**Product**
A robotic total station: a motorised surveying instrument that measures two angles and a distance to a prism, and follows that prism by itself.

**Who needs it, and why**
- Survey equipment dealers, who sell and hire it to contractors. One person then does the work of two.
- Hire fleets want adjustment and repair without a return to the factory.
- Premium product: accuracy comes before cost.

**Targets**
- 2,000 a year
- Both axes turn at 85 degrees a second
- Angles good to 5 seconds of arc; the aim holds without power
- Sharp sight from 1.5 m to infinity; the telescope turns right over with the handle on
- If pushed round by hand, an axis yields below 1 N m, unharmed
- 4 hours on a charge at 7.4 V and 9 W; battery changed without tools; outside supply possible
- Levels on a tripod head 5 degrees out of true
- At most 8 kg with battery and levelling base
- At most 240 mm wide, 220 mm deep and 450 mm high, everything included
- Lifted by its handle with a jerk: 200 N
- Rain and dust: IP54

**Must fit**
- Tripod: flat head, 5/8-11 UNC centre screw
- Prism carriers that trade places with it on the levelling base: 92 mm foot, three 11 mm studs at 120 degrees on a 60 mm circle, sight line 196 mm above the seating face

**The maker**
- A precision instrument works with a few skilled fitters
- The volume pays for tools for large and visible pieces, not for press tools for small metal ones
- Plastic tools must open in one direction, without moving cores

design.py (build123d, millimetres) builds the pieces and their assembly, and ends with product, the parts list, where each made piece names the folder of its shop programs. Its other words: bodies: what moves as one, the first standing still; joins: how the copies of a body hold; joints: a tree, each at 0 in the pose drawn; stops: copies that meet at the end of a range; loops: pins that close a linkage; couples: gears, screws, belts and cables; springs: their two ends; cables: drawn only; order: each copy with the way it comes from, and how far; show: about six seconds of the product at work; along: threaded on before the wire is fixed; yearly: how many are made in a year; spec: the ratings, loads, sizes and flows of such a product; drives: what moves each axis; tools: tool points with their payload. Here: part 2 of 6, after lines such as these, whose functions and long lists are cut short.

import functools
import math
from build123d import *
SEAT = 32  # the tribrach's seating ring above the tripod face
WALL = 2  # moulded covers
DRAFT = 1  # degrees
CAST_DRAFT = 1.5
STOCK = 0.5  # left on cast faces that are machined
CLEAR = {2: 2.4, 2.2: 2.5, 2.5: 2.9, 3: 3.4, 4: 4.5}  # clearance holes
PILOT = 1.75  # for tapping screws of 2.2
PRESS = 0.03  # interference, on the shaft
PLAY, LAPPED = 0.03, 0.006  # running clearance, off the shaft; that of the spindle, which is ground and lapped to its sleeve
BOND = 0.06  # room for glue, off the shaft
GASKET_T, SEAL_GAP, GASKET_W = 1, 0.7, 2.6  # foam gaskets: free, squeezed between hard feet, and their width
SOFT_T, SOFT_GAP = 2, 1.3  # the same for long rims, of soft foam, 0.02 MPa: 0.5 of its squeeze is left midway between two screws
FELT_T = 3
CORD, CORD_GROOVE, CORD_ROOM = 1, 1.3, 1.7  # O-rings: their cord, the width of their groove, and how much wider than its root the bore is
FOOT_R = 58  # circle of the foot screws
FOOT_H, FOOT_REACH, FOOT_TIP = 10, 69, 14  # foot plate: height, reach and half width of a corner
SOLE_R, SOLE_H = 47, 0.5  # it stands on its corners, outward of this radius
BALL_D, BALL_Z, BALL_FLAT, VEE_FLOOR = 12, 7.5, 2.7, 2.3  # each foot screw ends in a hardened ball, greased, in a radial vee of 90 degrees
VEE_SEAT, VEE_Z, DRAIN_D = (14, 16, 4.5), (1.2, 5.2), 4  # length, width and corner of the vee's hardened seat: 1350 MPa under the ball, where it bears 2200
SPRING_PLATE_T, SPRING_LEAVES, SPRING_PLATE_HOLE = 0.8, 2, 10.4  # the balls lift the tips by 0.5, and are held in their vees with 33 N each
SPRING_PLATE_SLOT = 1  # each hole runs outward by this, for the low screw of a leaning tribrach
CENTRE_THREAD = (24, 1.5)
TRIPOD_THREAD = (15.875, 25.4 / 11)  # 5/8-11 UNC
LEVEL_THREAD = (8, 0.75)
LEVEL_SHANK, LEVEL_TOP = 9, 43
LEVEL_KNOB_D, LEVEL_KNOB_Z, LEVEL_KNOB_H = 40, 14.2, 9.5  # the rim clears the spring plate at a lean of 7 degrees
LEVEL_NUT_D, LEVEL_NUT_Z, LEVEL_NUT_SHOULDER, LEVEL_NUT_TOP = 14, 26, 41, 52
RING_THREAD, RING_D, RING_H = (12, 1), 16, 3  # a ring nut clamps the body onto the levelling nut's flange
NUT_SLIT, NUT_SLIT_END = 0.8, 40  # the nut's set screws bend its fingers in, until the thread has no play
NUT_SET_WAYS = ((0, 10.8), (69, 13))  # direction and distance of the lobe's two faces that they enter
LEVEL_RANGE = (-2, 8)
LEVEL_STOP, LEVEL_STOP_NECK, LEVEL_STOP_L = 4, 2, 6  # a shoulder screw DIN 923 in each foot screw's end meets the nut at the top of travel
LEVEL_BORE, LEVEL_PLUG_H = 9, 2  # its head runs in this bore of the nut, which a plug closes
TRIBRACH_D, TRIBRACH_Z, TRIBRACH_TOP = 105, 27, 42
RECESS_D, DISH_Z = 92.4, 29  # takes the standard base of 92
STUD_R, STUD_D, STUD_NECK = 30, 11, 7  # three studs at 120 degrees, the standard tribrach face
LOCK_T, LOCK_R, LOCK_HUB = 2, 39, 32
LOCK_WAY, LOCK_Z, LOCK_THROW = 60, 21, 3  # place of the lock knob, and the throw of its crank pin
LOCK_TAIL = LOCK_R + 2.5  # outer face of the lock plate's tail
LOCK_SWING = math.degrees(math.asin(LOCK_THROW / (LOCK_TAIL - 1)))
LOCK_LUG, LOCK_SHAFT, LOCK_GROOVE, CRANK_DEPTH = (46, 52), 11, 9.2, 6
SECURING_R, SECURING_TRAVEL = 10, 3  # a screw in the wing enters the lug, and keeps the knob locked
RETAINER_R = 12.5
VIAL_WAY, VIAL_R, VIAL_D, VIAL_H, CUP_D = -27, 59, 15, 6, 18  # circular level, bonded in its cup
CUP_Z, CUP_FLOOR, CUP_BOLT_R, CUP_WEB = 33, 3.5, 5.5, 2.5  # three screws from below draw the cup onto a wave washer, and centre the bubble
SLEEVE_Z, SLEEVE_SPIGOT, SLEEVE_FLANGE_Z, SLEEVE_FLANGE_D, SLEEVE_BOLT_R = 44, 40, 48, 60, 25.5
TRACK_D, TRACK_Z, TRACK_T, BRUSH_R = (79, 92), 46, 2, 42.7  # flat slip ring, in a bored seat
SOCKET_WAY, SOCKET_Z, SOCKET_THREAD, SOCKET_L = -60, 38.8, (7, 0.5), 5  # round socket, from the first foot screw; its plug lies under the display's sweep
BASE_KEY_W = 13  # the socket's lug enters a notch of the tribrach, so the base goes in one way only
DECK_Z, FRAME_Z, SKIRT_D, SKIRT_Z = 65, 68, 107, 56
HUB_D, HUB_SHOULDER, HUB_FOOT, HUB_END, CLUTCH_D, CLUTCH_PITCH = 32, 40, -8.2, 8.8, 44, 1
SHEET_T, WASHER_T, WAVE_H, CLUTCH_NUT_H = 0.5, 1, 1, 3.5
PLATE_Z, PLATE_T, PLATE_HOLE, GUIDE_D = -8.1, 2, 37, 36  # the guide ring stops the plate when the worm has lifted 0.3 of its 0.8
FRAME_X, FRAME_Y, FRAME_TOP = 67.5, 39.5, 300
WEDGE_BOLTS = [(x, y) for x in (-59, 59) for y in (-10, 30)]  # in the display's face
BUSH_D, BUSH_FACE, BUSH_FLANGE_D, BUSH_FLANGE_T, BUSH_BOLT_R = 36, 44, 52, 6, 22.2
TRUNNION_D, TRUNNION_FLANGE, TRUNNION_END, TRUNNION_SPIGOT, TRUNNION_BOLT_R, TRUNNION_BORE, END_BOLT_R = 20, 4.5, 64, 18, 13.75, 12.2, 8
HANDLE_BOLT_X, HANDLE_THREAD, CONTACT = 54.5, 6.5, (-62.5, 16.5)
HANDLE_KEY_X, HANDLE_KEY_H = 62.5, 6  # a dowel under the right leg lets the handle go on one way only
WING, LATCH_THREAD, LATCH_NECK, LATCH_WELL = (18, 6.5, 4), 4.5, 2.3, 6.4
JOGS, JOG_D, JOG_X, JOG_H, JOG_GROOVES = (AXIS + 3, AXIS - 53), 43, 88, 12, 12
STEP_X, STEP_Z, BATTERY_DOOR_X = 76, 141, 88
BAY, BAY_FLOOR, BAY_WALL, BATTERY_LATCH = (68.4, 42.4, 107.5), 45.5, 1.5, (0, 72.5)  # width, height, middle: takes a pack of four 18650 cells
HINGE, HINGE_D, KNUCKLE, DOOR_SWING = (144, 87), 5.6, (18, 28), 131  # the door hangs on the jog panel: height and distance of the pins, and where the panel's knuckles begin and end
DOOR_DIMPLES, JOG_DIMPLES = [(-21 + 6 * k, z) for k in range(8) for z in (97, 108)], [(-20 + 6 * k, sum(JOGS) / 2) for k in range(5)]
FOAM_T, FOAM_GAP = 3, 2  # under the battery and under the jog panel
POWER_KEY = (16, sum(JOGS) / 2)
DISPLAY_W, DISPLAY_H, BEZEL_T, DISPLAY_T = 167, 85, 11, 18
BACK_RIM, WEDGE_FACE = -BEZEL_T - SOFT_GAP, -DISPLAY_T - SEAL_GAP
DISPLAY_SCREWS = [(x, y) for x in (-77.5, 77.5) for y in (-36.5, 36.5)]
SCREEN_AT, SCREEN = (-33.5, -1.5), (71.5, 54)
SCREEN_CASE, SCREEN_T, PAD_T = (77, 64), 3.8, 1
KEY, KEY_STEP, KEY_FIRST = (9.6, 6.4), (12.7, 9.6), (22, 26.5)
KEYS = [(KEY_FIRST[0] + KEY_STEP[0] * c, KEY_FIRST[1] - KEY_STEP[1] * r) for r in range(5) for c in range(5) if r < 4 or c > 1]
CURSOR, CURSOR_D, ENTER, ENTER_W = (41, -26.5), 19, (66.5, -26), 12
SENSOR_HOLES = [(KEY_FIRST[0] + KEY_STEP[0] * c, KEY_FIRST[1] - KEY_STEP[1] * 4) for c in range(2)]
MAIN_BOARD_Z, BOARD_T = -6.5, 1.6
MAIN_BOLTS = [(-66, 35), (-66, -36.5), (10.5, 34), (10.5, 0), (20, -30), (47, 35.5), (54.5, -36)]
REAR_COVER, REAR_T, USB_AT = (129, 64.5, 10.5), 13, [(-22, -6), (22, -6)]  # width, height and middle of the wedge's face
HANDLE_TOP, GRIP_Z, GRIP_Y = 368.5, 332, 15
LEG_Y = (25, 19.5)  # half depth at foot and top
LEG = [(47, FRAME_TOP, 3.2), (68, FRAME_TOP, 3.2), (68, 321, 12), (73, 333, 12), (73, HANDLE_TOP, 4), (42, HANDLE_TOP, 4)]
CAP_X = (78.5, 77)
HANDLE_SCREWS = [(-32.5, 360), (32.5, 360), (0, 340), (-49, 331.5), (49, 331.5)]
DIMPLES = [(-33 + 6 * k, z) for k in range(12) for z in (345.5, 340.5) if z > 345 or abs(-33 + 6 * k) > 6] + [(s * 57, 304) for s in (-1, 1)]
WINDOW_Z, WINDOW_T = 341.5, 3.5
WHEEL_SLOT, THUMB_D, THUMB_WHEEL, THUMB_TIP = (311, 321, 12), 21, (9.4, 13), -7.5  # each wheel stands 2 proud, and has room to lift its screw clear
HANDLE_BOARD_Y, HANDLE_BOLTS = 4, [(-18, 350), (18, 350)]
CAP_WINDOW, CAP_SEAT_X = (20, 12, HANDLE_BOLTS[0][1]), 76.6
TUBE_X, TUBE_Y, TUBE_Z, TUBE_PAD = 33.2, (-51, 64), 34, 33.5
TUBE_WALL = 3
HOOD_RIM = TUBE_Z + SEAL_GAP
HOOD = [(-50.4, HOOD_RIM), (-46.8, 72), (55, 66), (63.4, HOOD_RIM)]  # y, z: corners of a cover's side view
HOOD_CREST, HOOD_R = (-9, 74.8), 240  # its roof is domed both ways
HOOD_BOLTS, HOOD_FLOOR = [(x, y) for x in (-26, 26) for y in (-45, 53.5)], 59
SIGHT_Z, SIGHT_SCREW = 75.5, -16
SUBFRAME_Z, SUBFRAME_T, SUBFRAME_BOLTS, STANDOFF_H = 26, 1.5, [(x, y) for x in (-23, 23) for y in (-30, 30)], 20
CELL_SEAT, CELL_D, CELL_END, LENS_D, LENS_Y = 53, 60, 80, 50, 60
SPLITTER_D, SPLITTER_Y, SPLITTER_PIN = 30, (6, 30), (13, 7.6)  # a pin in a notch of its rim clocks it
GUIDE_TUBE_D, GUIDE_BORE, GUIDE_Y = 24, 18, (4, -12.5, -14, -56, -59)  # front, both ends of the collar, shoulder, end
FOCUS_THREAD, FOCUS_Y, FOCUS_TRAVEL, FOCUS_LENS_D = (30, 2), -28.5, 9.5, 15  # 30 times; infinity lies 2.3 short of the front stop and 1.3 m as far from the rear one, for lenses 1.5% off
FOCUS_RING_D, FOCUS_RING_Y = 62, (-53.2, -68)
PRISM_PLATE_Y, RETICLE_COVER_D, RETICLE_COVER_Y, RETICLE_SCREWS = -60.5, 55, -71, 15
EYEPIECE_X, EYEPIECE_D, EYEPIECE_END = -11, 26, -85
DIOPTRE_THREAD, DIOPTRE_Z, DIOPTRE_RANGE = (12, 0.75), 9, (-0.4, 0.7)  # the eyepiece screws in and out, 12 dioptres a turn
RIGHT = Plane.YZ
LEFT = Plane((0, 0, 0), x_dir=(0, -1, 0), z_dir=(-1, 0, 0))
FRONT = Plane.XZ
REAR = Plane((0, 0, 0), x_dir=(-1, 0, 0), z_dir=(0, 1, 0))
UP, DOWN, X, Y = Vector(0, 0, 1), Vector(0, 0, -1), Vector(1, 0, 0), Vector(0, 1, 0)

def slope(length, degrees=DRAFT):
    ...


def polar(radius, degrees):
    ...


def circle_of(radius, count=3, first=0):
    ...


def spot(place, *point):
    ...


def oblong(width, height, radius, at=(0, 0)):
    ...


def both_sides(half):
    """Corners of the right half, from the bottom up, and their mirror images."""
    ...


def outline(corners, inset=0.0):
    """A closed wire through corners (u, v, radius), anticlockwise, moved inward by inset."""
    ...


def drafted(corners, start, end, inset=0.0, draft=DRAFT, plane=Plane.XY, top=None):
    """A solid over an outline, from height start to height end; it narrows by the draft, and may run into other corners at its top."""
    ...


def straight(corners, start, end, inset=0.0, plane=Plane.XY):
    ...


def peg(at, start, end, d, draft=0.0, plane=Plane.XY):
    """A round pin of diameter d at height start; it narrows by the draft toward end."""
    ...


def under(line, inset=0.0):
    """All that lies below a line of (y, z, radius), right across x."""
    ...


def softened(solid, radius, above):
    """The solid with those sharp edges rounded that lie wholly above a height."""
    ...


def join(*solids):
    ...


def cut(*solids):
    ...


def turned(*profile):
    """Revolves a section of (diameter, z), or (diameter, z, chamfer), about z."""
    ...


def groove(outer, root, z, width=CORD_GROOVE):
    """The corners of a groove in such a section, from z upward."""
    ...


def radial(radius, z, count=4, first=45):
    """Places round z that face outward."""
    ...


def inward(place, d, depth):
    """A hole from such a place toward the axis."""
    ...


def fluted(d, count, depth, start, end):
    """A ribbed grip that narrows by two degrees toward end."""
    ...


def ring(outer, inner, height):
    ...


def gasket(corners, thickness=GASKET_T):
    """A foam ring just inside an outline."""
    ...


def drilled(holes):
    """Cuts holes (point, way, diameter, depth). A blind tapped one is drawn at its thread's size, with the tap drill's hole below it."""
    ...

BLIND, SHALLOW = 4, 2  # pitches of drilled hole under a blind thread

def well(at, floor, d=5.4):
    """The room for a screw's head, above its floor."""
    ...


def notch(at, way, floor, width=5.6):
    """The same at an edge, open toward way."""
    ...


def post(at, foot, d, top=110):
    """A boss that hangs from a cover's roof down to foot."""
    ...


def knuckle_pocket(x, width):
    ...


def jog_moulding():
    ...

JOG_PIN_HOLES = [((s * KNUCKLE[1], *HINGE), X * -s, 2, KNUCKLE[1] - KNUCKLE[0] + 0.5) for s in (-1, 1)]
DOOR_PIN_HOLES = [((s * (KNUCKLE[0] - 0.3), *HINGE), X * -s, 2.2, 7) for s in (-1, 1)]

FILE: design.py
def make_jog_panel():
    with BuildPart() as panel:
        add(jog_moulding())
        drilled(JOG_PIN_HOLES)
    return panel.part


def foam_ring(corners, width):
    with BuildPart() as part:
        extrude(Face(outline(corners), [outline(corners, width)]), FOAM_T, dir=UP)
    return part.part


def make_jog_gasket():
    return foam_ring(oblong(48, 86, 23, (0, POWER_KEY[1])), 3.5)


def make_battery_pad():
    """Seals the contacts, and holds the battery against its door."""
    return foam_ring(oblong(27, BAY[1] - 2, 6, (0, BAY[2])), 3.5)


def make_jog_knob():
    with BuildPart() as knob:
        add(fluted(JOG_D, 24, 0.8, 0, JOG_H / 2 + 1))
        add(fluted(JOG_D - 6, 24, 0.6, JOG_H / 2, JOG_H))
        cut(peg((0, 0), -1, JOG_H / 2 - 1.5, JOG_D - 6, DRAFT), peg((0, 0), 0, JOG_H - WALL, JOG_D - 11.5, DRAFT) - peg((0, 0), 3, JOG_H, 9.6, -DRAFT))
        cut(*(Rot(0, 0, 360 * k / JOG_GROOVES) * drafted(oblong(7, 0.8, 0.35, (JOG_D / 2 - 8.5, 0)), JOG_H - 0.5, JOG_H + 0.1, 0, -15) for k in range(JOG_GROOVES)))
        cut(peg((0, 0), 2, JOG_H - WALL, 5.92))  # takes the encoder's knurled shaft of 6
    return knob.part


@functools.cache
def battery_door_skin(inset=0.0):
    low, high = (oblong(2 * (FRAME_Y - lean), STEP_Z - DECK_Z - 1.5, 6, (0, (STEP_Z + DECK_Z + 1) / 2)) for lean in (1.9, 2.8))
    return softened(drafted(low, STEP_X - bool(inset), BATTERY_DOOR_X - inset, inset, 2, top=high), 3.5 - inset, STEP_X + 1)


def barrel_plan():
    """The width of the door's knuckle, between those of the jog panel."""
    return drafted(oblong(2 * KNUCKLE[0] - 0.2, 12, 0, (0, STEP_Z + 4.4)), STEP_X, 95)


def battery_door_moulding():
    (y, z), r, top = HINGE, HINGE_D / 2, STEP_Z - 0.15
    web = [(top - 1.5, STEP_X, 0), (top - 0.1, STEP_X, 0), (top, z - r, 0), (y + r, z - r, r - 0.001), (y + r, z + r, r - 0.001), (y - 1, z + r, 2), (top - 1.5, BATTERY_DOOR_X - 0.5, 0)]
    with BuildPart() as door:
        add(battery_door_skin())
        join(straight(web, -30, 30, plane=RIGHT) & barrel_plan())
        cut(battery_door_skin(WALL) - post(BATTERY_LATCH, STEP_X, LATCH_WELL + 3.2), knuckle_pocket(0, KNUCKLE[0]), *(dimple(*at, BATTERY_DOOR_X) for at in DOOR_DIMPLES))
        cut(peg(BATTERY_LATCH, STEP_X - 1, BATTERY_DOOR_X - WALL, LATCH_WELL, DRAFT), peg(BATTERY_LATCH, 90, STEP_X, CLEAR[3]))
    return door.part


def make_battery_door():
    with BuildPart() as door:
        add(battery_door_moulding())
        drilled(DOOR_PIN_HOLES)
    return door.part


# ================================================================ display
@functools.cache
def bezel_skin(inset=0.0):
    return softened(drafted(oblong(DISPLAY_W, DISPLAY_H, 7), -BEZEL_T - bool(inset), -inset, inset, 2), 3 - inset, -BEZEL_T + 1)


def key_shapes(start, end, grow, draft):
    shapes = [oblong(*KEY, 2, at) for at in KEYS] + [oblong(ENTER_W, ENTER_W, 2.5, ENTER)]
    return [drafted(shape, start, end, -grow, draft) for shape in shapes] + [peg(CURSOR, start, end, CURSOR_D + 2 * grow, draft)]


DISPLAY_SCREW_FLOOR = -2.5


def make_bezel():
    fence = drafted(oblong(SCREEN_CASE[0] + 2.6, SCREEN_CASE[1] + 2.6, 1.5, SCREEN_AT), -WALL - 2.5, -1, 0, -DRAFT) - drafted(oblong(SCREEN_CASE[0] + 0.3, SCREEN_CASE[1] + 0.3, 0.4, SCREEN_AT), -WALL - 3, 0, 0, DRAFT)
    ribs = [drafted(oblong(60, 1.1, 0.4, (KEY_FIRST[0] + 2 * KEY_STEP[0], KEY_FIRST[1] - (r + 0.5) * KEY_STEP[1])), MAIN_BOARD_Z + MAT_T, -1, 0, -DRAFT) for r in (0, 3)]
    ribs.append(drafted(oblong(1.1, 11, 0.4, (ENTER[0] - 10, ENTER[1])), MAIN_BOARD_Z + MAT_T, -1, 0, -DRAFT))
    ribs.append(drafted(MAT, MAIN_BOARD_Z + MAT_T - MAT_SQUEEZE, -1, 0.3, -DRAFT) - drafted(MAT, MAIN_BOARD_Z, 0, 1.3, DRAFT))  # seals on the mat
    with BuildPart() as bezel:
        add(bezel_skin())
        cut(bezel_skin(WALL).cut(fence, *ribs, *(post(at, -BEZEL_T, 5.6, 0) for at in DISPLAY_SCREWS), *(post(at, DISPLAY_SCREW_FLOOR - WALL, 7.6, 0) for at in DISPLAY_SCREWS), *(post(at, MAIN_BOARD_Z, 4.6, 0) for at in MAIN_BOLTS)))
        cut(*(well(at, DISPLAY_SCREW_FLOOR, 4.6) for at in DISPLAY_SCREWS), *(peg(at, 0, -BEZEL_T - 1, CLEAR[2.2] + 0.25, 0.6) for at in DISPLAY_SCREWS))
        cut(*(peg(at, -BEZEL_T, -1.2, PILOT) for at in MAIN_BOLTS))
        cut(straight(oblong(*SCREEN, 0.8, SCREEN_AT), -3, 1), drafted(oblong(*SCREEN, 0.8, SCREEN_AT), -0.9, 0.1, -0.1, -65))
        cut(*key_shapes(-WALL - 0.5, 0.5, 0.25, 0), *(peg(at, -3, 1, 2) for at in SENSOR_HOLES))
        cut(drafted(oblong(35, 1.2, 0.5, (26.5, -16.2)), -0.4, 0.1, 0, -20))  # the step under the keys
    return bezel.part


def make_screen_pad():
    with BuildPart() as pad:
        with BuildSketch():
            RectangleRounded(SCREEN_CASE[0] - 4, SCREEN_CASE[1] - 4, 2)
            RectangleRounded(SCREEN_CASE[0] - 16, SCREEN_CASE[1] - 16, 2, mode=Mode.SUBTRACT)
        extrude(amount=PAD_T)
    return pad.part


MAT_T, MAT_SQUEEZE, KEY_TOP, SWITCH_H, WEB_W = 2.8, 0.5, 1.3, 2.3, 0.9  # each key floats 0.25 over its switch on a web of 0.5
MAT = [(28, -32, 4), (34, -39, 4), (48, -39, 3), (52, -33, 2), (57, -33, 2), (59, -35, 2), (72, -35, 3), (80, -26, 3), (80, 32.3, 3), (14, 32.3, 3), (14, -18, 3), (28, -18, 2)]


def make_key_mat():
    with BuildPart() as mat:
        add(straight(MAT, MAIN_BOARD_Z, MAIN_BOARD_Z + MAT_T))
        join(*key_shapes(MAIN_BOARD_Z + MAT_T, KEY_TOP, 0, 1.5))
        cut(*key_shapes(MAIN_BOARD_Z - 0.1, MAIN_BOARD_Z + SWITCH_H, WEB_W, 2))
        join(peg(CURSOR, MAIN_BOARD_Z + SWITCH_H, MAIN_BOARD_Z, 2.5, 2))  # the cursor key rocks on it
        cut(*(peg((CURSOR[0] + x, CURSOR[1] + y), KEY_TOP - 0.4, KEY_TOP + 1, 3, -20) for x, y in circle_of(5.5, 4)))
    return mat.part


SWITCHES = KEYS + [ENTER] + [(CURSOR[0] + x, CURSOR[1] + y) for x, y in ((-5, 0), (5, 0), (0, 5.6), (0, -5.6))]


@functools.cache
def back_skin(inset=0.0):
    """The display's back, which opens toward +z."""
    low = oblong(DISPLAY_W - 3, DISPLAY_H - 0.8, 6)
    return drafted(oblong(DISPLAY_W, DISPLAY_H, 7), BACK_RIM + 0.01 * bool(inset), -DISPLAY_T + inset, inset, 0, top=low)


BACK_WAY = (0, 22)  # cable way


def wedge_feet():
    """They bear on the wedge, and set its gasket's squeeze."""
    return [peg(at, -DISPLAY_T + 0.5, WEDGE_FACE, 5.4) for at in WEDGE_BOLTS]


def wedge_view():
    return oblong(*REAR_COVER[:2], 5, (0, REAR_COVER[2]))


def make_wedge_gasket():
    with BuildPart() as seal:
        add(gasket(wedge_view()))
        join(*(straight(oblong(10, 10, 2, at), 0, GASKET_T) for at in WEDGE_BOLTS))
        cut(*(peg(at, -1, 2, 5.8) for at in WEDGE_BOLTS))
    return seal.part


def make_display_gasket():
    return gasket(oblong(DISPLAY_W, DISPLAY_H, 7), SOFT_T)


def make_display_back():
    with BuildPart() as back:
        add(back_skin())
        cut(back_skin(WALL))
        join(*(peg(at, -BEZEL_T, -DISPLAY_T + 1, 5.4, -DRAFT) for at in DISPLAY_SCREWS), *wedge_feet())
        cut(*(peg(at, -BEZEL_T + 1, -DISPLAY_T + 1.2, PILOT) for at in DISPLAY_SCREWS), *(peg(at, -DISPLAY_T - 1, -DISPLAY_T + 3, CLEAR[3]) for at in WEDGE_BOLTS))
        cut(straight(oblong(44, 12, 4, BACK_WAY), -DISPLAY_T - 1, -DISPLAY_T + 3))
    return back.part


@functools.cache
def rear_skin(inset=0.0):
    return softened(drafted(wedge_view(), -DISPLAY_T - bool(inset), -DISPLAY_T + REAR_T - inset, inset, 3), 3 - inset, -DISPLAY_T + 1)


def make_rear_cover():
    with BuildPart() as cover:
        add(rear_skin())
        cut(rear_skin(WALL).cut(*(post(at, -DISPLAY_T, 9.2, 0) for at in WEDGE_BOLTS)))
        join(*wedge_feet())
        cut(*(well(at, -DISPLAY_T + WALL, 6.2) for at in WEDGE_BOLTS), *(peg(at, -DISPLAY_T - 1, 0, CLEAR[3]) for at in WEDGE_BOLTS), *(peg(at, -10, 0, 18.2) for at in USB_AT))
    return cover.part


# ================================================================ handle
LEG_FACE = [(FRAME_TOP - 70, 2 * LEG_Y[0] - LEG_Y[1], 0), (HANDLE_TOP + 70, 2 * LEG_Y[1] - LEG_Y[0], 0)]


@functools.cache
def leg_skin(inset=0.0):
    return softened(drafted(LEG, -bool(inset), 30, inset, 0.6) & under(LEG_FACE, inset), 2.8 - inset, 1)


@functools.cache
def handle_skin(inset=0.0):
    grip = drafted(oblong(112, HANDLE_TOP - GRIP_Z - 0.5, 7, (0, (HANDLE_TOP + GRIP_Z - 0.5) / 2)), -bool(inset), GRIP_Y - inset, inset, 2)
    return softened(grip, 5.5 - inset, 1).fuse(leg_skin(inset), leg_skin(inset).mirror(Plane.YZ)).clean()


def window_room():
    """What the infrared window takes from the leg on the left."""
    return drafted(oblong(40, 50, 0, (-60, WINDOW_Z + 25)), 10, 30, 0, -DRAFT) - under(LEG_FACE, WINDOW_T)


def face_at(x, height):
    return GRIP_Y if abs(x) < 44 else LEG_Y[0] + (LEG_Y[1] - LEG_Y[0]) * (height - FRAME_TOP) / (HANDLE_TOP - FRAME_TOP)


def handle_notches():
    """Openings in the shells' rims: for the thumb screws' wheels and shanks, and for the light from the caps."""
    low, high, reach = WHEEL_SLOT
    return [notch_ for s in (-1, 1) for notch_ in (
        drafted(oblong(8, high - low, 0, (s * 46.5, (low + high) / 2)), -1, reach, 0, 2),
        peg((s * HANDLE_BOLT_X, 0), -FRAME_TOP - 4, -FRAME_TOP + 1, CLEAR[4], plane=FRONT),
        drafted(oblong(8, 6, 0, (s * 73, CAP_WINDOW[2])), -1, 4, 0, 2))]


def contact_notch():
    return drafted(oblong(4.8, 8, 0, (-CONTACT[0], FRAME_TOP)), -1, CONTACT[1] + 3, 0, DRAFT)


def key_notch(side):
    return peg((side * HANDLE_KEY_X, 0), -FRAME_TOP - 4, -FRAME_TOP + 1, CLEAR[3], plane=FRONT)


def dimple(x, y, face):
    return Pos(x, y, face + 0.7) * Solid.make_sphere(1.1)


def handle_shell(bosses):
    """What both shells of the handle have in common."""
    add(handle_skin())
    cut(handle_skin(WALL).cut(*bosses), window_room(), *handle_notches())
    cut(*(dimple(*at, face_at(*at)) for at in DIMPLES), drafted(oblong(1.4, 3.5, 0.6, (0, 356)), GRIP_Y - 0.4, GRIP_Y + 1, 0, -10))


def make_handle_front():
    with BuildPart() as shell:
        handle_shell([post(at, 0, 8, 30) for at in HANDLE_SCREWS])
        cut(*(well(at, WALL, 4.8) for at in HANDLE_SCREWS), *(peg(at, -1, 5, CLEAR[2.2]) for at in HANDLE_SCREWS), key_notch(1))
    return shell.part


def make_handle_rear():
    with BuildPart() as shell:
        handle_shell([post(at, 0, 4.8, 30) for at in HANDLE_SCREWS] + [post(at, HANDLE_BOARD_Y, 4.8, 30) for at in HANDLE_BOLTS])
        cut(*(peg(at, -1, GRIP_Y - 4, PILOT + 0.15, 0.7) for at in HANDLE_SCREWS + HANDLE_BOLTS))
        cut(contact_notch(), key_notch(-1))
    return shell.part


def make_window():
    with BuildPart() as window:
        add(leg_skin().mirror(Plane.YZ))
        add(drafted(oblong(40, 50, 0, (-60, WINDOW_Z + 25.2)), 15, 30, 0, DRAFT) - under(LEG_FACE, WINDOW_T), mode=Mode.INTERSECT)
    return window.part


CAP_SEAT = [(FRAME_TOP - 40, LEG[1][0], 0), *((z, x, r) for x, z, r in LEG[2:4]), (HANDLE_TOP + 40, LEG[4][0], 0)]


@functools.cache
def cap_skin(inset=0.0):
    low, high = (both_sides([(LEG_Y[0] - lean - 0.4, FRAME_TOP + 0.3, 3.2), (LEG_Y[1] - lean - 0.4, HANDLE_TOP - 0.3, 4)]) for lean in (0, 3.5))
    return softened(drafted(low, LEG[1][0] - 1, 82, inset, DRAFT, top=high) & under([(FRAME_TOP - 70, 2 * CAP_X[0] - CAP_X[1], 0), (HANDLE_TOP + 70, 2 * CAP_X[1] - CAP_X[0], 0)], inset), 2.6 - inset, 70)


def make_handle_cap():
    with BuildPart() as cap:
        add(cap_skin() - under(CAP_SEAT))
        cut(cap_skin(WALL), straight(oblong(CAP_WINDOW[0] - 4, CAP_WINDOW[1] - 4, 1, (0, CAP_WINDOW[2])), 70, 80))
        cut(straight(oblong(CAP_WINDOW[0] + 0.3, CAP_WINDOW[1] + 0.3, 2, (0, CAP_WINDOW[2])), CAP_SEAT_X, 80))
    return cap.part


def make_cap_window():
    with BuildPart() as window:
        with BuildSketch():
            RectangleRounded(*CAP_WINDOW[:2], 2)
        extrude(amount=1)
    return window.part


THUMB_PLATE = (14, 20, 2.7)  # width, length, and how far its middle lies outward of the screw
THUMB_PLATE_Z = slope(THUMB_PLATE[1] / 2, 0.6)  # the half-floors rise by their draft toward its ends


def make_thumb_screw_plate():
    """Carries a thumb screw's pull to the walls of the leg; its notch clears the handle's key."""
    with BuildPart() as plate:
        add(straight(oblong(*THUMB_PLATE[:2], 1, (HANDLE_BOLT_X + THUMB_PLATE[2], 0)), 0, PLATE_T))
        cut(peg((HANDLE_BOLT_X, 0), -1, PLATE_T + 1, CLEAR[4]), straight(oblong(10, CLEAR[3], 1.6, (HANDLE_KEY_X + 5 - CLEAR[3] / 2, 0)), -1, PLATE_T + 1))
    return plate.part


def make_thumb_screw():
    with BuildPart() as screw:
        turned((0, THUMB_TIP), (4, THUMB_TIP, 0.5), (4, -1.2), (3, -1.2), (3, THUMB_PLATE_Z + PLATE_T), (9, THUMB_PLATE_Z + PLATE_T), (9, THUMB_WHEEL[0]), (THUMB_D, THUMB_WHEEL[0], 0.5), (THUMB_D, THUMB_WHEEL[1], 0.5), (0, THUMB_WHEEL[1]))
    return screw.part


# ================================================================ telescope
def tube_plan(inset=0.0):
    return oblong(2 * (TUBE_X - inset), TUBE_Y[1] - TUBE_Y[0] - 2 * inset, 5, (0, sum(TUBE_Y) / 2))


@functools.cache
def hood_skin(inset=0.0):
    (y0, z0), (y1, z1), (y2, z2), (y3, _) = HOOD
    rise = 50
    front, rear = y0 + (y1 - y0) * rise / (z1 - z0), y3 + (y2 - y3) * rise / (z2 - z0)
    top = oblong(2 * TUBE_X - 3.5, rear - front, 5, (0, (front + rear) / 2))
    roof = Pos(0, HOOD_CREST[0], HOOD_CREST[1] - HOOD_R) * Rot(90, 0, 0) * Solid.make_sphere(HOOD_R - inset)
    return softened(drafted(tube_plan(slope(TUBE_Z)), z0 - 0.01 * bool(inset), z0 + rise, inset, 0, top=top) & roof, 4 - inset, z0 + 1)


def make_hood():
    ways = [(0, math.copysign(1, y)) for _, y in HOOD_BOLTS]
    with BuildPart() as hood:
        add(hood_skin())
        join(drafted(oblong(11, 42, 2, (0, -0.5)), SIGHT_Z, SIGHT_Z - 3.5, 0, -10))
        cut(hood_skin(WALL).cut(*(post(at, HOOD_RIM, 6.4, 80) for at in HOOD_BOLTS), *(notch(at, way, HOOD_FLOOR - WALL, 9) for at, way in zip(HOOD_BOLTS, ways)), post((0, SIGHT_SCREW), SIGHT_Z - 7, 4.8, 80)))
        join(*(peg(at, HOOD_RIM + 0.5, TUBE_Z, 5.2) for at in HOOD_BOLTS))
        cut(*(notch(at, way, HOOD_FLOOR, 5.2) for at, way in zip(HOOD_BOLTS, ways)), *(peg(at, HOOD_FLOOR + 1, TUBE_Z - 1, CLEAR[2.5] + 0.55, 0.6) for at in HOOD_BOLTS))
        cut(peg((0, SIGHT_SCREW), 80, SIGHT_Z - 6, PILOT))
    return hood.part


GUIDE_HOLE = ((0, 61.5, 46), -Y, 9, 6)


def make_lower_hood():
    """The same moulding, drilled for the guide light."""
    with BuildPart() as hood:
        add(make_hood())
        drilled([GUIDE_HOLE])
    return hood.part


def make_hood_gasket():
    return gasket(tube_plan(slope(TUBE_Z)))


def make_focus_ring():
    """Its z runs toward the eye, from the face next to the telescope."""
    length = FOCUS_RING_Y[0] - FOCUS_RING_Y[1]
    with BuildPart() as grip:
        add(fluted(FOCUS_RING_D, 60, 0.45, 0, length - 3))
        add(Solid.make_cone(FOCUS_RING_D / 2 - 1, FOCUS_RING_D / 2 - 1.7, 3, Plane.XY.offset(length - 3)))
        cut(peg((0, 0), 2.5, length + 1, RETICLE_COVER_D + 0.7, -DRAFT), peg((0, 0), -1, 3, FOCUS_THREAD[0]))
    return grip.part


def make_focus_seal():
    return ring(42, 34.6, FELT_T)


HOLDER_SEAL, HOLDER_SEAL_Z, HOLDER_FOOT = 25, -1.55, RETICLE_COVER_Y - PRISM_PLATE_Y  # z runs toward the eye, from the cover's face
SEAL_LEAD, SEAL_LEAD_ANGLE = 0.6, 20  # the cover's mouth leads the O-ring in
RETICLE_CELL_D, RETICLE_CELL_Z, RETICLE_SHIFT, RETICLE_SET_Z = 16.5, (-2.1, 2.6), 0.5, 1.3  # four screws move the cell, which collimates the sight line
HOLDER_BOLTS = [polar(10.9, way) for way in (110, 180, 250)]
PORRO, PORRO_ROOM = 8.2, 0.4  # aperture of the erecting prism, a Porro of the second kind, for an image of 6.3
PORRO_PLAN = [(u * PORRO / 2 - EYEPIECE_X * far, v * PORRO / 2, 0) for u, v, far in ((-1, -1, 0), (1, -1, 1), (1, 1, 1), (-1, 3, 1), (1, 3, 0), (-1, 1, 0))]  # about the eyepiece's axis
PRISM_WAY = [(u * PORRO / 2, v * PORRO / 2, 0) for u, v in ((-1, -1), (5, -1), (5, 5), (3, 5), (-1, 1))]
HOLDER_HOLES = [((x, y, HOLDER_FOOT), UP, 2, 4.5, BLIND) for x, y in HOLDER_BOLTS] + [inward(place, 2, 5) for place in radial(EYEPIECE_D / 2, RETICLE_SET_Z)]
DIOPTRE_SEAL, DIOPTRE_SEAL_Z, DIOPTRE_END, STOP_T = 12, 6.8, 5.2, 1.2  # the O-ring gives the eyepiece its drag
STOP_BORE, STOP_Z = 8.5, RETICLE_CELL_Z[1] - DIOPTRE_RANGE[1] - STOP_T  # a ring on its tip keeps it in


def make_reticle_cover():
    """Its z runs toward the eye, from the prism plate. It touches the reticle's holder only through an O-ring."""
    height = PRISM_PLATE_Y - RETICLE_COVER_Y
    screws = [(0, s * RETICLE_SCREWS) for s in (-1, 1)]
    with BuildPart() as cover:
        add(peg((0, 0), 0, height, RETICLE_COVER_D, DRAFT))
        fillet(cover.edges().sort_by(Axis.Z)[-1], 1.5)
        cut(peg((0, 0), -1, height - 1.8, RETICLE_COVER_D - 2 * WALL, DRAFT).cut(*(post(at, 0, 5.4, height) for at in screws), *(post(at, height - 3.5, 7.4, height) for at in screws)))
        join(*(drafted(oblong(14, 2, 0.9, (2, s * 22)), height - 0.5, height + 3.5, 0, 4) for s in (-1, 1)))
        cut(*(well(at, height - 1.8, 4.4) for at in screws), *(peg(at, height, -1, CLEAR[2] + 0.25, 0.6) for at in screws), peg((EYEPIECE_X, 0), height - 3, height + 1, HOLDER_SEAL + CORD_ROOM))
        cut(peg((EYEPIECE_X, 0), height - 1.8 + SEAL_LEAD, height - 1.8, HOLDER_SEAL + CORD_ROOM, -SEAL_LEAD_ANGLE))
    return cover.part


def reticle_holder_blank():
    d, guide, room = DIOPTRE_THREAD[0], DIOPTRE_SEAL + CORD_ROOM, RETICLE_CELL_D + 2 * RETICLE_SHIFT
    with BuildPart() as holder:
        turned((room, HOLDER_FOOT), (EYEPIECE_D, HOLDER_FOOT, 0.3), *groove(EYEPIECE_D, HOLDER_SEAL, HOLDER_SEAL_Z), (EYEPIECE_D, DIOPTRE_Z, 0.4), (guide, DIOPTRE_Z, 0.3), (guide, DIOPTRE_END), (d, DIOPTRE_END),
               (d, RETICLE_CELL_Z[1]), (room, RETICLE_CELL_Z[1]))
    return holder.part


def make_reticle_holder():
    """It stands on the prism plate, astride the erecting prism."""
    with BuildPart() as holder:
        add(reticle_holder_blank())
        cut(straight(PRISM_WAY, HOLDER_FOOT, RETICLE_CELL_Z[0], -PORRO_ROOM))
        drilled(HOLDER_HOLES)
    return holder.part


def make_reticle_cell():
    low, high = RETICLE_CELL_Z
    with BuildPart() as cell:
        turned((8.5, low), (RETICLE_CELL_D, low, 0.3), (RETICLE_CELL_D, high, 0.2), (14.2, high), (14.2, 0), (10, 0), (10, -1.5), (8.5, -1.5))
    return cell.part


EYEPIECE_Z = DIOPTRE_Z - DIOPTRE_RANGE[0]


def make_eyepiece():
    d, guide, length = DIOPTRE_THREAD[0], DIOPTRE_SEAL + CORD_ROOM - PLAY, RETICLE_COVER_Y - EYEPIECE_END
    with BuildPart() as eyepiece:
        turned((6.5, STOP_Z), (STOP_BORE + PRESS, STOP_Z, 0.2), (STOP_BORE + PRESS, STOP_Z + STOP_T), (d, STOP_Z + STOP_T, 0.5), (d, DIOPTRE_END), (d - 1.1, DIOPTRE_END), (d - 1.1, DIOPTRE_END + 1.2), (guide, DIOPTRE_END + 1.2),
               *groove(guide, DIOPTRE_SEAL, DIOPTRE_SEAL_Z), (guide, EYEPIECE_Z), (EYEPIECE_D, EYEPIECE_Z, 0.4), (EYEPIECE_D, length - 2), (EYEPIECE_D - 3, length), (13, length), (8, length - 2), (8, length - 6), (6.5, length - 6))
    return eyepiece.part


def make_eyepiece_stop():
    return ring(DIOPTRE_THREAD[0] + 1, STOP_BORE, STOP_T)


def barrel_core():
    """The light's way through the casting, from the objective."""
    with BuildPart() as core:
        turned((0, -13), (22.4, -13), (23, SPLITTER_Y[0] + STOCK), (28.5, SPLITTER_Y[0] + STOCK), (29.2, SPLITTER_Y[1] + 2), (31, SPLITTER_Y[1] + 4), (49, 55), (51.8, 55), (52.2, TUBE_Y[1] + 2), (0, TUBE_Y[1] + 2))
    return Rot(-90, 0, 0) * core.part


def eyepiece_core():
    return peg((0, 0), -TUBE_Y[0] - TUBE_WALL - 2, -TUBE_Y[0] + 1, 35.2, -CAST_DRAFT, FRONT)


@functools.cache
def telescope_skin():
    with BuildPart() as barrel:
        turned((0, -12.1), (35, -11.7), (36, -11), (36, SPLITTER_Y[1] + 2), (58, 55), (58, TUBE_Y[1] - 2), (0, TUBE_Y[1] - 2))
    with BuildPart() as body:
        add(drafted(tube_plan(), 0, TUBE_Z))
        room = drafted(tube_plan(), TUBE_Z + 1, -0.01, TUBE_WALL + 0.3, DRAFT)
        bosses = [drafted(oblong(12, 5.6 + 2 * (y < -40), 2.5, (x + math.copysign(3, x), y - (y < -40))), top, -1, 0, -DRAFT) for top, bolts in ((TUBE_Z + 2, HOOD_BOLTS), (SUBFRAME_Z + STOCK, SUBFRAME_BOLTS)) for x, y in bolts]
        pads = [peg((0, 0), 27.5, 32, 34, plane=plane) & drafted(oblong(8, 40, 0, (s * 31.5, 0)), -1, 20) for s, plane in ((1, RIGHT), (-1, LEFT))]
        cut(room.cut(*bosses, *pads, drafted(oblong(70, 4, 0, (0, 20)), -1, 14, 0, 2), straight(oblong(70, 42, 0, (0, 42)), -1, 1.5), drafted(oblong(70, 10, 0, (0, 60)), -1, 13)))
        join(*(peg((0, 0), 32, 35, BUSH_D - 1, plane=plane) & drafted(oblong(2 * TUBE_PAD + 1.4, 40, 0), 0, 20) for plane in (RIGHT, LEFT)))
        join(peg((0, 0), TUBE_Y[1] - 2, TUBE_Y[1] + 2, CELL_D, plane=REAR) & drafted(oblong(70, 2 * TUBE_Y[1] + 1.8, 0), 0, 32))
        mirror(about=Plane.XY)
        join(Rot(-90, 0, 0) * barrel.part)
    return body.part


CELL_FACE = TUBE_Y[1] + 0.2
TELESCOPE_HOLES = {
    **{side: [((x, y, s * TUBE_Z), (0, 0, -s), 2.5, 6.5, BLIND) for x, y in HOOD_BOLTS] + [((x, y, s * SUBFRAME_Z), (0, 0, -s), 2.5, 6, BLIND) for x, y in SUBFRAME_BOLTS] for side, s in (("top", 1), ("bottom", -1))},
    **{side: [((s * TUBE_PAD, s * y, z), (-s, 0, 0), 2.5, 7) for y, z in circle_of(TRUNNION_BOLT_R, 3, 90)] for side, s in (("right", 1), ("left", -1))},
}
TELESCOPE_HOLES["top"] += [((0, -4, 18), DOWN, 3, 7)]
TELESCOPE_HOLES["bottom"] += [((0, 58, -29), UP, 3, 3.5)]
LIGHT_WAY_Y, LIGHT_WAY_D, SUBFRAME_WAY_D = sum(SPLITTER_Y) / 2, 22, 18  # they pass the objective's whole cone, 21.8 and 17.3 wide there, to receiver and camera

SPLITTER_PIN_HOLE, SUBFRAME_SEAT_D = ((18.5, SPLITTER_PIN[1], 0), -X, 2, 5), 10


def make_telescope_body():
    with BuildPart() as body:
        add(telescope_skin())
        cut(barrel_core(), eyepiece_core())
        cut(peg((0, 0), CELL_FACE, 70, CELL_D + 4, plane=REAR), peg((0, 0), 55, 70, CELL_SEAT, plane=REAR))
        cut(peg((0, 0), SPLITTER_Y[0], 40, SPLITTER_D, plane=REAR), peg((0, 0), -14, 10, GUIDE_TUBE_D, plane=REAR))
        for plane in (RIGHT, LEFT):
            cut(peg((0, 0), TUBE_PAD, 40, 40, plane=plane), peg((0, 0), 26, 40, TRUNNION_SPIGOT, plane=plane))
        cut(peg((0, LIGHT_WAY_Y), -20, 20, LIGHT_WAY_D), *(peg(at, s * SUBFRAME_Z, s * TUBE_Z, SUBFRAME_SEAT_D) for at in SUBFRAME_BOLTS for s in (-1, 1)))
        drilled([SPLITTER_PIN_HOLE, *(hole for side in TELESCOPE_HOLES.values() for hole in side)])
    return body.part


# ================================================================ tribrach
def trefoil(reach, tip, radius):
    """A triangle with its corners cut off."""
    return [(*tuple(spot(Rot(0, 0, way), reach, side * tip))[:2], radius) for way in (0, 120, 240) for side in (-1, 1)]


FEET = circle_of(FOOT_R)
STUDS = circle_of(STUD_R)
LOBES = [Rot(0, 0, way) for way in (0, 120, 240)]
VEE_APEX = BALL_Z - BALL_D / math.sqrt(2)
VEE_POCKET, VEE_BOSS = oblong(*VEE_SEAT, (FOOT_R, 0)), oblong(22, VEE_SEAT[1] + 5, 4, (FOOT_R + 1, 0))


def make_vee_seat():
    """The ball slides along the vee as the tribrach leans; water leaves through its floor."""
    low, high = VEE_Z
    with BuildPart() as seat:
        add(straight(oblong(*VEE_SEAT), low, high, BOND / 2))
        cut(straight(both_sides([(z - VEE_APEX, z, 0) for z in (VEE_FLOOR, high + 1)]), -VEE_SEAT[0], VEE_SEAT[0], plane=RIGHT))
        Hole(DRAIN_D / 2)
    return seat.part


@functools.cache
def foot_casting():
    with BuildPart() as foot:
        add(drafted(trefoil(FOOT_REACH, FOOT_TIP, 8), 0, FOOT_H, 0, 2))
        fillet(foot.edges().group_by(Axis.Z)[-1], 1)
        ribs = [lobe * drafted(oblong(FOOT_R, 3, 0, (FOOT_R / 2, 0)), 0, FOOT_H, 0, -2) for lobe in LOBES]
        cut(drafted(trefoil(FOOT_REACH, FOOT_TIP, 8), -1, FOOT_H - 4, 4, 3).cut(peg((0, 0), 0, FOOT_H, 33, -2), *(lobe * drafted(VEE_BOSS, 0, FOOT_H, 0, -2) for lobe in LOBES), *ribs))
        cut(peg((0, 0), FOOT_H + 1, -1, 21.8, 2), *(lobe * drafted(VEE_POCKET, VEE_Z[0] + STOCK, FOOT_H + 1, STOCK, -2) for lobe in LOBES))
    return foot.part


def make_foot_plate():
    with BuildPart() as foot:
        add(foot_casting())
        cut(peg((0, 0), -1, FOOT_H + 1, CENTRE_THREAD[0]), straight([(*at, 0) for at in circle_of(2 * SOLE_R, 3, 60)], -1, SOLE_H))
        cut(*(lobe * straight(VEE_POCKET, VEE_Z[0], FOOT_H + 1) for lobe in LOBES), *(peg(at, -1, FOOT_H, DRAIN_D) for at in FEET))
    return foot.part


def make_spring_plate():
    with BuildPart() as plate:
        with BuildSketch():
            add(Face(outline(trefoil(FOOT_REACH - 2.5, FOOT_TIP - 4, 7))))
            Circle(CENTRE_THREAD[0] / 2 + 0.2, mode=Mode.SUBTRACT)
            with PolarLocations(FOOT_R + SPRING_PLATE_SLOT / 2, len(FEET)):
                SlotCenterToCenter(SPRING_PLATE_SLOT, SPRING_PLATE_HOLE, mode=Mode.SUBTRACT)
        extrude(amount=SPRING_PLATE_T)
    return plate.part


def spanner_holes(radius, top, d=2.5, depth=2.5):
    """Two holes for a pin spanner."""
    return [((x, y, top), DOWN, d, depth) for x, y in circle_of(radius, 2)]


CENTRE_NUT_Z = FOOT_H + SPRING_LEAVES * SPRING_PLATE_T
CENTRE_NUT_D, CENTRE_NUT_RIM, CENTRE_BOSS_D, CENTRE_NUT_TOP = 50, CENTRE_NUT_Z + 4, 26, 20.5
CENTRE_NUT_HOLES = [inward(place, 2.5, 3.5) for place in radial(CENTRE_BOSS_D / 2, CENTRE_NUT_TOP - 2.5)]  # for a hook spanner


def make_centre_nut():
    d, under_head = CENTRE_THREAD[0], CENTRE_NUT_Z
    with BuildPart() as nut:
        turned((TRIPOD_THREAD[0], SOLE_H + 0.3), (d, SOLE_H + 0.3, 1), (d, under_head - 3), (d - 2.2, under_head - 3), (d - 2.2, under_head), (CENTRE_NUT_D, under_head, 0.3), (CENTRE_NUT_D, CENTRE_NUT_RIM, 1),
               (CENTRE_BOSS_D, CENTRE_NUT_RIM), (CENTRE_BOSS_D, CENTRE_NUT_TOP, 0.5), (TRIPOD_THREAD[0], CENTRE_NUT_TOP))
        drilled(CENTRE_NUT_HOLES)
    return nut.part


LEVEL_SHOULDER, LEVEL_STOP_DEPTH = LEVEL_KNOB_Z + LEVEL_KNOB_H, LEVEL_STOP_L + 1.5


def make_levelling_screw():
    d = LEVEL_THREAD[0]
    with BuildPart() as screw:
        with Locations((0, 0, BALL_Z)):
            Sphere(BALL_D / 2)
        split(bisect_by=Plane.XY.offset(BALL_FLAT))
        turned((0, BALL_Z), (LEVEL_SHANK + PRESS, BALL_Z), (LEVEL_SHANK + PRESS, LEVEL_SHOULDER, 0.4), (d - 1.1, LEVEL_SHOULDER), (d - 1.1, LEVEL_SHOULDER + 1.2), (d, LEVEL_SHOULDER + 1.2), (d, LEVEL_TOP, 0.6), (0, LEVEL_TOP))
        drilled([((0, 0, LEVEL_TOP), DOWN, LEVEL_STOP, LEVEL_STOP_DEPTH, BLIND)])
    return screw.part


def make_levelling_knob():
    with BuildPart() as knob:
        add(fluted(LEVEL_KNOB_D, 36, 0.7, 0, LEVEL_KNOB_H - 1.5))
        add(Solid.make_cone(LEVEL_KNOB_D / 2 - 1.1, LEVEL_KNOB_D / 2 - 3, 1.5, Plane.XY.offset(LEVEL_KNOB_H - 1.5)))
        cut(peg((0, 0), -1, LEVEL_KNOB_H - 2.8, LEVEL_KNOB_D - 6.5, 2) - peg((0, 0), 0, LEVEL_KNOB_H, LEVEL_SHANK + 5, -DRAFT), peg((0, 0), -1, LEVEL_KNOB_H + 1, LEVEL_SHANK))
    return knob.part


LEVEL_THREAD_END, RING_THREAD_Z = LEVEL_TOP + LEVEL_STOP_NECK - LEVEL_RANGE[1], LEVEL_NUT_SHOULDER + 1.5


def make_levelling_nut():
    d, tip = LEVEL_THREAD[0], RING_THREAD[0]
    with BuildPart() as nut:
        turned((d, LEVEL_NUT_Z), (LEVEL_NUT_D + 3, LEVEL_NUT_Z), (LEVEL_NUT_D + 3, TRIBRACH_Z), (LEVEL_NUT_D - PLAY, TRIBRACH_Z), (LEVEL_NUT_D - PLAY, LEVEL_NUT_SHOULDER, 0.3),
               (tip - 1.4, LEVEL_NUT_SHOULDER), (tip - 1.4, RING_THREAD_Z), (tip, RING_THREAD_Z), (tip, LEVEL_NUT_TOP, 0.8),
               (LEVEL_BORE, LEVEL_NUT_TOP, 0.3), (LEVEL_BORE, LEVEL_THREAD_END), (d, LEVEL_THREAD_END))
        with BuildSketch(Plane.XY.offset(NUT_SLIT_END)):
            Rectangle(2 * LEVEL_NUT_D, NUT_SLIT)
            Rectangle(NUT_SLIT, 2 * LEVEL_NUT_D)
        extrude(amount=LEVEL_NUT_Z - NUT_SLIT_END, mode=Mode.SUBTRACT)
    return nut.part


VIAL_AT, CUP_BOLTS = polar(VIAL_R, VIAL_WAY), circle_of(CUP_BOLT_R)
CUP_SEAT, CUP_UNDERSIDE, VIAL_Z = CUP_Z - WAVE_H, CUP_Z - WAVE_H - CUP_WEB, CUP_Z + CUP_FLOOR
CUP_HOLES = [((x, y, CUP_Z), UP, 2, CUP_FLOOR + 0.5) for x, y in CUP_BOLTS]


def make_level_cup():
    with BuildPart() as cup:
        turned((3, CUP_Z), (CUP_D, CUP_Z, 0.2), (CUP_D, VIAL_Z + VIAL_H, 0.5), (VIAL_D, VIAL_Z + VIAL_H), (VIAL_D, VIAL_Z), (3, VIAL_Z))
        drilled(CUP_HOLES)
    return cup.part


LOCK = Rot(0, 0, LOCK_WAY) * Pos(0, 0, LOCK_Z) * Location(RIGHT)  # its z runs outward along the lock shaft
LOCK_PLATE_Z = DISH_Z - LOCK_T - 0.2  # underside of the lock plate, which its spring presses onto the heads of the studs with 150 N
RETAINER_Z, STUD_RAMP = LOCK_PLATE_Z - 0.3, 0.8  # the open plate rests on the retainer, whose seat is faced, 0.5 above the foot of each stud's ramp
TRIBRACH_POCKETS = [polar(52.3, way + s * 12.7) for way in (0, 120, 240) for s in (-1, 1)]


@functools.cache
def tribrach_casting():
    with BuildPart() as body:
        add(peg((0, 0), TRIBRACH_Z, TRIBRACH_TOP, TRIBRACH_D, 2))
        lobe = [(40, -21, 0), (FOOT_REACH, -10, 6), (FOOT_REACH, 10, 6), (40, 21, 0)]
        join(*(Rot(0, 0, way) * drafted(lobe, TRIBRACH_Z, TRIBRACH_TOP, 0, 2) for way in (0, 120, 240)), peg(VIAL_AT, TRIBRACH_Z, TRIBRACH_TOP, CUP_D + 7, 2))
        join(drafted(oblong(9, 10, 0, (FOOT_R - 1, -16)), TRIBRACH_Z, TRIBRACH_TOP, 0, 2))  # fills the notch beside the level
        cut(peg((0, 0), TRIBRACH_TOP + 1, SEAT + STOCK, RECESS_D - 0.5, CAST_DRAFT), peg((0, 0), SEAT + 1, SEAT - 0.4, 73, 10))
        cut(peg((0, 0), TRIBRACH_Z - 1, DISH_Z + 0.3, 2 * LOCK_TAIL + 4, 3), peg((0, 0), DISH_Z - 1, LOCK_PLATE_Z + LOCK_T + WAVE_H, CLUTCH_D, 3))
        join(peg((0, 0), DISH_Z + 1, RETAINER_Z - STOCK, LOCK_HUB, 0.5))
        lug = oblong(LOCK_LUG[1] - LOCK_LUG[0], SECURING_R + 13, 1, (sum(LOCK_LUG) / 2, SECURING_R / 2 - 2))
        join(Rot(0, 0, LOCK_WAY) * drafted(lug, TRIBRACH_Z + 1, LOCK_Z - 8, 0, DRAFT))
        cut(peg((0, 0), SEAT + 1, RETAINER_Z - 1, 18.5, 3), peg(VIAL_AT, CUP_SEAT, TRIBRACH_TOP + 1, CUP_D + 1, -2), peg(VIAL_AT, TRIBRACH_Z - 1, CUP_UNDERSIDE, CUP_D - 1.5, 3))
        cut(*(peg(at, TRIBRACH_TOP + 1, TRIBRACH_Z - 1, LEVEL_NUT_D - 0.5, 2) for at in FEET))
        cut(*(peg(at, TRIBRACH_Z - 1, TRIBRACH_TOP - 3.5, 5, 2) for at in TRIBRACH_POCKETS))
        cut(Rot(0, 0, SOCKET_WAY) * drafted(oblong(14, BASE_KEY_W + 0.6, 0, (TRIBRACH_D / 2 - 3, 0)), SEAT, TRIBRACH_TOP + 1, 0, -2))
    return body.part


NUT_SET_Z = 33
NUT_SETS = [(lobe * Pos(FOOT_R, 0, NUT_SET_Z) * Rot(0, 0, way) * Location(RIGHT), face) for lobe in LOBES for way, face in NUT_SET_WAYS]
CUP_WEB_HOLES = [((VIAL_AT[0] + x, VIAL_AT[1] + y, CUP_UNDERSIDE), UP, CLEAR[2], CUP_WEB + 0.5) for x, y in CUP_BOLTS]
SECURING_HOLE = (spot(LOCK, SECURING_R, 0, LOCK_LUG[1]), Vector(polar(-1, LOCK_WAY)), CLEAR[3], LOCK_LUG[1] - LOCK_LUG[0] + 0.5)
TRIBRACH_HOLES = {
    "bottom": [((x, y, RETAINER_Z), UP, 2.5, 6) for x, y in circle_of(RETAINER_R)] + [((*polar(sum(LOCK_LUG) / 2, LOCK_WAY), LOCK_Z - 8), UP, 3, 4)],
    "jig": [inward(place * Pos(0, 0, face), 3, face - LEVEL_NUT_D / 2 + 1.2) for place, face in NUT_SETS],
}


def make_tribrach_body():
    with BuildPart() as body:
        add(tribrach_casting())
        cut(peg((0, 0), SEAT, TRIBRACH_TOP + 1, RECESS_D), *(peg(at, 20, 45, LEVEL_NUT_D) for at in FEET), *(peg(at, DISH_Z - 1, SEAT, STUD_D + 0.2) for at in STUDS))
        cut(LOCK * peg((0, 0), LOCK_LUG[0] - 1, LOCK_LUG[1] + 1, LOCK_SHAFT), peg((0, 0), RETAINER_Z - 1, RETAINER_Z, LOCK_HUB + 3))
        drilled([SECURING_HOLE, *CUP_WEB_HOLES, *(hole for side in TRIBRACH_HOLES.values() for hole in side)])
    return body.part


LOCK_TAIL_W, LOCK_TAIL_H, LOCK_SLOT = 10, 10.5, 3  # the tail is a fork, which clears the spring plate at any lean
LOCK_PLATE = Rot(0, 0, LOCK_WAY - LOCK_SWING) * Pos(0, 0, LOCK_PLATE_Z)  # locked


def lock_face():
    """The flat of the lock plate, without its tail: a ring with three keyholes."""
    with BuildSketch() as face:
        Circle(LOCK_R)
        with Locations((LOCK_R + 2, 0)):
            Rectangle(2 * (LOCK_R + 2 - (LOCK_TAIL - 2 * LOCK_T)), LOCK_TAIL_W + 4, mode=Mode.SUBTRACT)
        Circle(LOCK_HUB / 2 + 0.15, mode=Mode.SUBTRACT)
        for way in (0, 120, 240):
            locked = way - LOCK_WAY + LOCK_SWING
            with Locations(polar(STUD_R, locked - 2 * LOCK_SWING)):
                Circle(STUD_D / 2 + 0.5, mode=Mode.SUBTRACT)
            with Locations(polar(STUD_R, locked)):
                Circle(STUD_NECK / 2 + 0.25, mode=Mode.SUBTRACT)
    return face.sketch


def bent_tab(x, way, width, height, t, at_y=0.0, z=0.0):
    """A tab that leaves a sheet's edge at x toward way (1 or -1), and turns up (height above 0) or down over a radius of one thickness; z is the sheet's underside."""
    up = math.copysign(1, height)
    near, far = (z + t, z) if up > 0 else (z, z + t)
    corners = [(x, far, 0), (x + way * 2 * t, far, 2 * t - 0.001), (x + way * 2 * t, far + height, 0), (x + way * t, far + height, 0), (x + way * t, near, t - 0.001), (x, near, 0)]
    return straight(corners[:: int(way * up)], -at_y - width / 2, -at_y + width / 2, plane=FRONT)


LOCK_SLOT_Z = (-LOCK_TAIL_H, LOCK_Z - LOCK_PLATE_Z + 0.2)  # ends of the slot for the crank pin


def make_lock_plate():
    with BuildPart() as plate:
        extrude(lock_face(), LOCK_T)
        join(bent_tab(LOCK_TAIL - 2 * LOCK_T, 1, LOCK_TAIL_W, -LOCK_TAIL_H - LOCK_T, LOCK_T))
        with BuildSketch(RIGHT.offset(LOCK_TAIL + 1)):
            SlotCenterPoint((0, sum(LOCK_SLOT_Z) / 2), (0, LOCK_SLOT_Z[0]), LOCK_SLOT)
        extrude(amount=-LOCK_T - 1.5, mode=Mode.SUBTRACT)
    return plate.part


def make_lock_retainer():
    with BuildPart() as retainer:
        add(ring(LOCK_HUB + 8, 18, 1))
        with Locations(circle_of(RETAINER_R)):
            Hole(CLEAR[2.5] / 2)
    return retainer.part


LOCK_HEAD, LOCK_KNOB_R = LOCK_TAIL + 0.8, LOCK_LUG[1] + 1.5


def make_lock_shaft():
    with BuildPart() as shaft:
        d = LOCK_SHAFT - PLAY
        turned((0, LOCK_HEAD), (d, LOCK_HEAD, 0.3), *groove(d, LOCK_GROOVE, sum(LOCK_LUG) / 2 - 1.55, 3.1), (d, LOCK_KNOB_R, 0.3), (5 + PRESS, LOCK_KNOB_R), (5 + PRESS, LOCK_KNOB_R + 7, 0.4), (0, LOCK_KNOB_R + 7))
        cut(peg((-LOCK_THROW, 0), LOCK_HEAD - 1, LOCK_HEAD + CRANK_DEPTH + 0.9, 2.5))
    return shaft.part


LOCK_WING, LOCK_WING_T = [(-5.5, -6, 4.5), (22, -4, 3), (22, 4, 3), (-5.5, 6, 4.5)], 9
SECURING_THREAD, SECURING_TIP = ((SECURING_R, 0, LOCK_WING_T), DOWN, 3, LOCK_WING_T + 1), LOCK_LUG[1] - 2


def lock_knob_moulding():
    with BuildPart() as knob:
        add(softened(drafted(LOCK_WING, 0, LOCK_WING_T, 0, 2), 1.5, 1))
        cut(drafted(LOCK_WING, -1, 7, 1.8, 2).cut(peg((-1, 0), -2, 8, 12, -DRAFT), peg((SECURING_R, 0), -2, 8, 6.8, -DRAFT)), peg((0, 0), -1, 7, 5), peg((SECURING_R, 0), -1, 7.5, 2.3, DRAFT))
    return knob.part


def make_lock_knob():
    with BuildPart() as knob:
        add(lock_knob_moulding())
        drilled([SECURING_THREAD])
    return knob.part


# ================================================================ azimuth axis
SLEEVE_BOLTS = circle_of(SLEEVE_BOLT_R, 3, 60)
BASE_FLOOR, BASE_WELL, STUD_BOSS = SEAT + 3, SLEEVE_FLANGE_Z - 4.5, SEAT + 8
TRACK_SEAT_D, TRACK_RIM = TRACK_D[1] + BOND, TRACK_Z + 1.5
SEAL_LAND = 1  # so narrow that the felt drags with 0.1 N m
